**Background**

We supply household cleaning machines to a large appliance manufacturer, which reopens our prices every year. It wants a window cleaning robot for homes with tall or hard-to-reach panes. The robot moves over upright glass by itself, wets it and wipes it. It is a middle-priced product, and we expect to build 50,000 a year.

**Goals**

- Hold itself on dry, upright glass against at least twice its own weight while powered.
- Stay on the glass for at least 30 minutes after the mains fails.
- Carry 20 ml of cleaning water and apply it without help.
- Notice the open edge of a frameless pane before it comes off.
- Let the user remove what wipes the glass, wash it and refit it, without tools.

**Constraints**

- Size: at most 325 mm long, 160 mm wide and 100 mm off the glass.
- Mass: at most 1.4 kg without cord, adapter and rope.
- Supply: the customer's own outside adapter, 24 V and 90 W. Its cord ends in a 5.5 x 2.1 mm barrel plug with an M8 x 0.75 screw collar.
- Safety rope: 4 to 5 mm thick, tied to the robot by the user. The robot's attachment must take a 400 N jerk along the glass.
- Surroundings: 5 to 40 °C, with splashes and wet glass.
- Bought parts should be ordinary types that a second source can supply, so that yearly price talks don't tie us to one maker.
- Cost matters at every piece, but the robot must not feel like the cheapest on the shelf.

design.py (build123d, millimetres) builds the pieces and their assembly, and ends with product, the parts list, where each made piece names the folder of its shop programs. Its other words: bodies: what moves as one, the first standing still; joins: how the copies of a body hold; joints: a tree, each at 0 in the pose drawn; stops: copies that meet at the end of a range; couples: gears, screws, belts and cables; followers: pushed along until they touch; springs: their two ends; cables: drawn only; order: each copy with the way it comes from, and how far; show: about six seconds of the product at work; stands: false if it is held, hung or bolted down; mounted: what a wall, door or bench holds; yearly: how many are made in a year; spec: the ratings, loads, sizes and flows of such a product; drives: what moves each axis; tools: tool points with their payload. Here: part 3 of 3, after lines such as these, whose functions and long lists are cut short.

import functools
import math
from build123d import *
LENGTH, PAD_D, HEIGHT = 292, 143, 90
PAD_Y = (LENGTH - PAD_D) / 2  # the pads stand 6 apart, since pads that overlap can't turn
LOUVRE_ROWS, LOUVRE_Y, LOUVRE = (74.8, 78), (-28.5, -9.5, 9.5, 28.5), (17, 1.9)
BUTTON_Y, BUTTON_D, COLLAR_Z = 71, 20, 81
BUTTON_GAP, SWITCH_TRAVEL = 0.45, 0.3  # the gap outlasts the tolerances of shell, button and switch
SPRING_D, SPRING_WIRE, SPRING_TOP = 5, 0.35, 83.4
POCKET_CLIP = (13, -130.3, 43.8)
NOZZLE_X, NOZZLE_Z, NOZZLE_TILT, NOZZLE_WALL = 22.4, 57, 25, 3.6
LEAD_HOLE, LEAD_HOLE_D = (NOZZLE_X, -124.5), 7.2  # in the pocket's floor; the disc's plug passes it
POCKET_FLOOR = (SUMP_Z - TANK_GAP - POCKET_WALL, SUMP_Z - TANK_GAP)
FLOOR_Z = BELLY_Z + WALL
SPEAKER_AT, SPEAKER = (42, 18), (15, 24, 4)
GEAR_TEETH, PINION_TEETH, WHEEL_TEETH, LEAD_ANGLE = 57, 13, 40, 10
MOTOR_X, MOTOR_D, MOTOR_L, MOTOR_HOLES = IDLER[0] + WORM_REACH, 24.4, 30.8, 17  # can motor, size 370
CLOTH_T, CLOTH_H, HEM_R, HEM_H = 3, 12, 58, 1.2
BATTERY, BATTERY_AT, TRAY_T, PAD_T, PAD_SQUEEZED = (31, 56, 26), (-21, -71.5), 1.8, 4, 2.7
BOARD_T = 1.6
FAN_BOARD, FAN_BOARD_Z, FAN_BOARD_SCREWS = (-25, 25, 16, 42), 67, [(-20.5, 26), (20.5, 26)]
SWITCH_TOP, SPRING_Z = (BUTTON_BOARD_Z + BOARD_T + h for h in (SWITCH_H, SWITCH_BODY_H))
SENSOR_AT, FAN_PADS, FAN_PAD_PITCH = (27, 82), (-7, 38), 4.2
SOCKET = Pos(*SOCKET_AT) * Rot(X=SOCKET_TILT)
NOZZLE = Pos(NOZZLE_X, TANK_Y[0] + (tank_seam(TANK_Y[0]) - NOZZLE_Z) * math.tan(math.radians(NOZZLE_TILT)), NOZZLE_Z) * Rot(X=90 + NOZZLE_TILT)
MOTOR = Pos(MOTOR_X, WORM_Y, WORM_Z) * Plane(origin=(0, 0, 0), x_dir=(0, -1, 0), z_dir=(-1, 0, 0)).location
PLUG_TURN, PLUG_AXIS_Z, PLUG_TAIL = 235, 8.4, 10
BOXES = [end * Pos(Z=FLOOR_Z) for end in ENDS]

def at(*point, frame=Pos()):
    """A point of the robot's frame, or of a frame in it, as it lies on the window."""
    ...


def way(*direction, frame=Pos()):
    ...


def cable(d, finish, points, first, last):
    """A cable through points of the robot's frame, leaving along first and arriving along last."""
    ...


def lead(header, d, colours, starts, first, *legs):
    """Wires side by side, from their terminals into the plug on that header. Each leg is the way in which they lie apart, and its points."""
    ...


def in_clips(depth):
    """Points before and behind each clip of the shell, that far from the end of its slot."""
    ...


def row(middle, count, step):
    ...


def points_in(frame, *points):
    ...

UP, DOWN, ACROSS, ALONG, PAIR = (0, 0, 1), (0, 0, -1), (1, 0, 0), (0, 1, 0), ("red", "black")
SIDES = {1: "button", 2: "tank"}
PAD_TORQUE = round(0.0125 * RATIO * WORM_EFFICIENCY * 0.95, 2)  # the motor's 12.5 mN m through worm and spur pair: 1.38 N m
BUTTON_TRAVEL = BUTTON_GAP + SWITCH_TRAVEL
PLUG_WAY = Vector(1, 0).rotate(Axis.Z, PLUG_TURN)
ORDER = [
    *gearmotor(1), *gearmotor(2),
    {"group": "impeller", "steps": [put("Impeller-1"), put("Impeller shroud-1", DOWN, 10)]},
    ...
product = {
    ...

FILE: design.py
    "stops": [{"joint": "button", "at": 0, "between": ["Button-1", "Shell-1"]}, {"joint": "button", "at": BUTTON_TRAVEL, "between": ["Button-1", "Switch plunger-1"]},
              *[{"joint": "switch", "at": end, "between": ["Switch plunger-1", "Switch-1"]} for end in (0, SWITCH_TRAVEL)]],
    "followers": [{"joint": "switch", "between": ["Switch plunger-1", "Button-1"], "toward": -1}],
    "springs": [{"copy": "Button spring-1", "from": ["body", at(0, BUTTON_Y, SPRING_Z)], "to": ["button", at(0, BUTTON_Y, SPRING_TOP)]}],
    "couples": [couple for n, side in SIDES.items() for couple in (
        {"follows": f"{side} idler", "drive": f"{side} pad", "ratio": -GEAR_TEETH / PINION_TEETH, "between": [f"Pinion-{n}", f"Output gear-{n}"]},
        {"follows": f"{side} worm", "drive": f"{side} idler", "ratio": -WHEEL_TEETH, "between": [f"Worm-{n}", f"Worm wheel-{n}"]})],
    # A pad runs free at 70 rpm, and wipes at 45, where the worm slides at 1.9 m/s. At the greatest suction the cloth takes 1.25 N m and the seal 0.08
    # (19 N, PTFE at 0.1, radius 42). Two pads on the glass fix the body, so the worms needn't lock.
    # On the battery the fan is held at 17000 rpm, which needs 12.5 V and gives 1.8 kPa: a grip of 20 N against a weight of 12.
    # It takes 15.1 W there, and diode, driver and logic 1.3 W: 85% of the pack's 14.8 Wh last 46 minutes.
    "drives": [
        *[{"joint": f"{side} pad", "by": [f"Pad motor-{n}", f"Pad armature-{n}"], "rated": PAD_TORQUE, "peak": 2 * PAD_TORQUE, "speed": 70 * 6} for n, side in SIDES.items()],
        {"joint": "fan", "by": ["Fan motor-1", "Fan rotor-1"], "rated": 0.014, "peak": 0.022, "speed": 25000 * 6},
    ],
    "tools": [{"on": "Tank tub-1", "at": at(NOZZLE_X, -90, 76), "payload_kg": 0.02}],
    # Rails
    #   +24V  outside adapter, 3.75 A: cord, plug, socket, inlet lead, button board, stack connector, 5 A fuse and shunt on the main board.
    #         It feeds both pad bridges, the spray bridge, the charger and VM. From 3.6 A in the shunt an amplifier lowers the pads' current limit,
    #         so that the pads give way and the fan never does. Wiping: fan 2 A, pads 1.23 A at 85% duty, charger 0.15 A, spray and logic 0.15 A
    #   VBAT  battery, 14.8 V 1000 mAh, charged at 0.2 A to 16.8 V by a CN3704: battery lead with its thermistor wire, 3 A fuse,
    #         and a MOSFET that latches itself on until the controller lets it go
    #   VM    the higher of the two, through a Schottky diode each, 3 A (1.2 A on the battery): fan board and +3V3 only
    #   +3V3  step-down converter from VM, 0.5 A: controller, gyro, pressure sensor, radio, voice chip, lamps
    # Loads and inputs
    #   pad motors, 0.72 A rated, 1.4 A at peak and 1.5 A limit: a DRV8870 bridge with a shunt each, "button motor" and "tank motor" leads
    #   fan motor, 2.2 A rated and 3.5 A at peak in its phases: DRV8316 of 8 A and its controller on the fan board, "phases" lead with a 10 A plug;
    #         supply, speed demand and tacho by the "fan" lead. Without a demand the fan runs
    #   spray disc, 42 V at most: a third DRV8870 with shunt and coil, stack connector, button board, "spray" lead. Speaker: voice chip, "speaker" lead
    #   pressure sensor and gyro: I2C on the main board; the tube joins the sensor to the duct
    #   button and lamps: stack connector. A short press stops the bridges; the fan, which holds the robot up, stops on a long one
    "cables": [
        # The cord hangs limp and runs on for 7.5 m to the adapter and the mains
        cable(3.2, "#d9d6d4 rubber", [*points_in(SOCKET, (*tuple(PLUG_WAY * PLUG_TAIL)[:2], PLUG_AXIS_Z)), (-25, -141, 80), (-48, -152, 74), (-87, -177, 62),
                                      (-151, -214, 48), (-227, -255, 40)], (SOCKET * Pos(PLUG_WAY)).position - SOCKET.position, (-0.85, -0.5, 0)),
        *lead("inlet", 1.8, PAIR, points_in(SOCKET, (-2.5, 0, -14.5), (2.5, 0, -14.5)), (0, 0.24, -0.97),
              ((0.5, 0.9, -0.5), [(-5, -117, 55)]), ((0, 1.1, 0), [(-17, -121, 57), (-22.5, -121, 66)]), (DOWN, in_clips(3.8))),
        *lead("spray", 0.9, PAIR, points_in(NOZZLE, (-0.5, -4.3, -0.8), (0.5, -4.3, -0.8)), (0, -0.4, -0.9),
              (ACROSS, [*points_in(NOZZLE, (0, -6.4, 0.5), (0, -8, 0.55), (0, -10, 0.5)), *((*LEAD_HOLE, z) for z in (POCKET_FLOOR[1], POCKET_FLOOR[0] - 1))]),
              ((0, -1, 0), [(19.5, -128, 39.5), *((POCKET_CLIP[0] + side, POCKET_CLIP[1], POCKET_CLIP[2] - 1.5) for side in (1.5, -1.5)), (7.5, -130.4, 43.4), (3, -130.3, 47)]),
              ((0, -1, 0), [(-8, -128.5, 51), (-21, -126, 57), (-22.5, -123, 69)]), (UP, in_clips(1))),
        *lead("battery", 1.3, ("red", "white", "black"), row((BATTERY_AT[0], BATTERY_AT[1] + BATTERY[1] / 2, 67), 3, (2, 0, 0)), ALONG,
              (ACROSS, [(-21, -15, 69), (-19, 12, 73), (-16, 34, 76), (-10, 48, 69)])),
        *lead("fan", 1.3, ("red", "black", "blue", "yellow"), row((*FAN_PADS, FAN_BOARD_Z + BOARD_T), 4, (FAN_PAD_PITCH, 0, 0)), UP, ((1.6, -0.4, 0), [(-3, 43, 73), (2, 49, 68)])),
        *lead("phases", 1.3, ("red", "yellow", "blue"), row((3, 13.5, 78), 3, (1.5, -0.3, 0)), (0.2, 1, 0),
              ((0.4, -1.1, 0), [(10, 19, 78), (28, 20, 77)]), ((1.1, 0.6, 0), [(34, 29, 75)])),
        *lead("tank motor", 1.2, PAIR, points_in(BOXES[1] * MOTOR, (1, 9, -MOTOR_L - 2), (1, -9, -MOTOR_L - 2)), ALONG,
              (ACROSS, [(-35, -96, 34), (-40, -70, 30), (-43, -42, 26), (-45, -20, 24), (-45, 20, 24), (-44, 37, 34), (-32, 46, 52), (-21, 49, 66)])),
        *lead("button motor", 1.2, PAIR, points_in(BOXES[0] * MOTOR, (1, 9, -MOTOR_L - 2), (1, -9, -MOTOR_L - 2)), (0, -1, 0),
              (ALONG, [(35, 97, 36), (40.5, 90, 45), (40, 91, 58), (36, 95, 66)])),
        *lead("speaker", 0.9, PAIR, row((SPEAKER_AT[0], SPEAKER_AT[1] + 10, FLOOR_Z + SPEAKER[2] - 1), 2, (4, 0, 0)), UP,
              (ACROSS, [(43, 39, 40), (36, 47, 55), (32, 51, 64)])),
    ],
    "order": ORDER,
    "show": [
        {"move": {"button": BUTTON_TRAVEL}, "seconds": 0.3},
        {"move": {"button": 0, "fan": 720}, "light": True, "seconds": 0.5},
        {"move": {"button pad": 40, "tank pad": -360, "fan": 2160}, "seconds": 1.3},
        {"move": {"button pad": -40, "tank pad": 360, "fan": 5040}, "seconds": 2.6},
        {"move": {"button pad": 0, "tank pad": 0, "fan": 6480}, "seconds": 1.3},
    ],
    "stands": False,
    "mounted": ["Cloth-1"],  # nothing is fastened: the fan's suction holds both cloths on the glass
    "spec": {"size": [PAD_D, HEIGHT, LENGTH], "grams": 1200, "volts": 24, "watts": 90,
             "loads": [{"on": "Rope pin-1", "newtons": 400, "way": way(*ALONG)}],  # the jerk of a fall on the whole safety rope, which itself bears 150 kgf
             "flows": [{"of": "air", "bar": 0.038, "in": at(0, side * (PAD_Y - 30), CLOTH_T + 1), "out": at(side * 38, LOUVRE_Y[1], LOUVRE_ROWS[0]), "bore": 1.5}
                       for side in (1, -1)]},
}
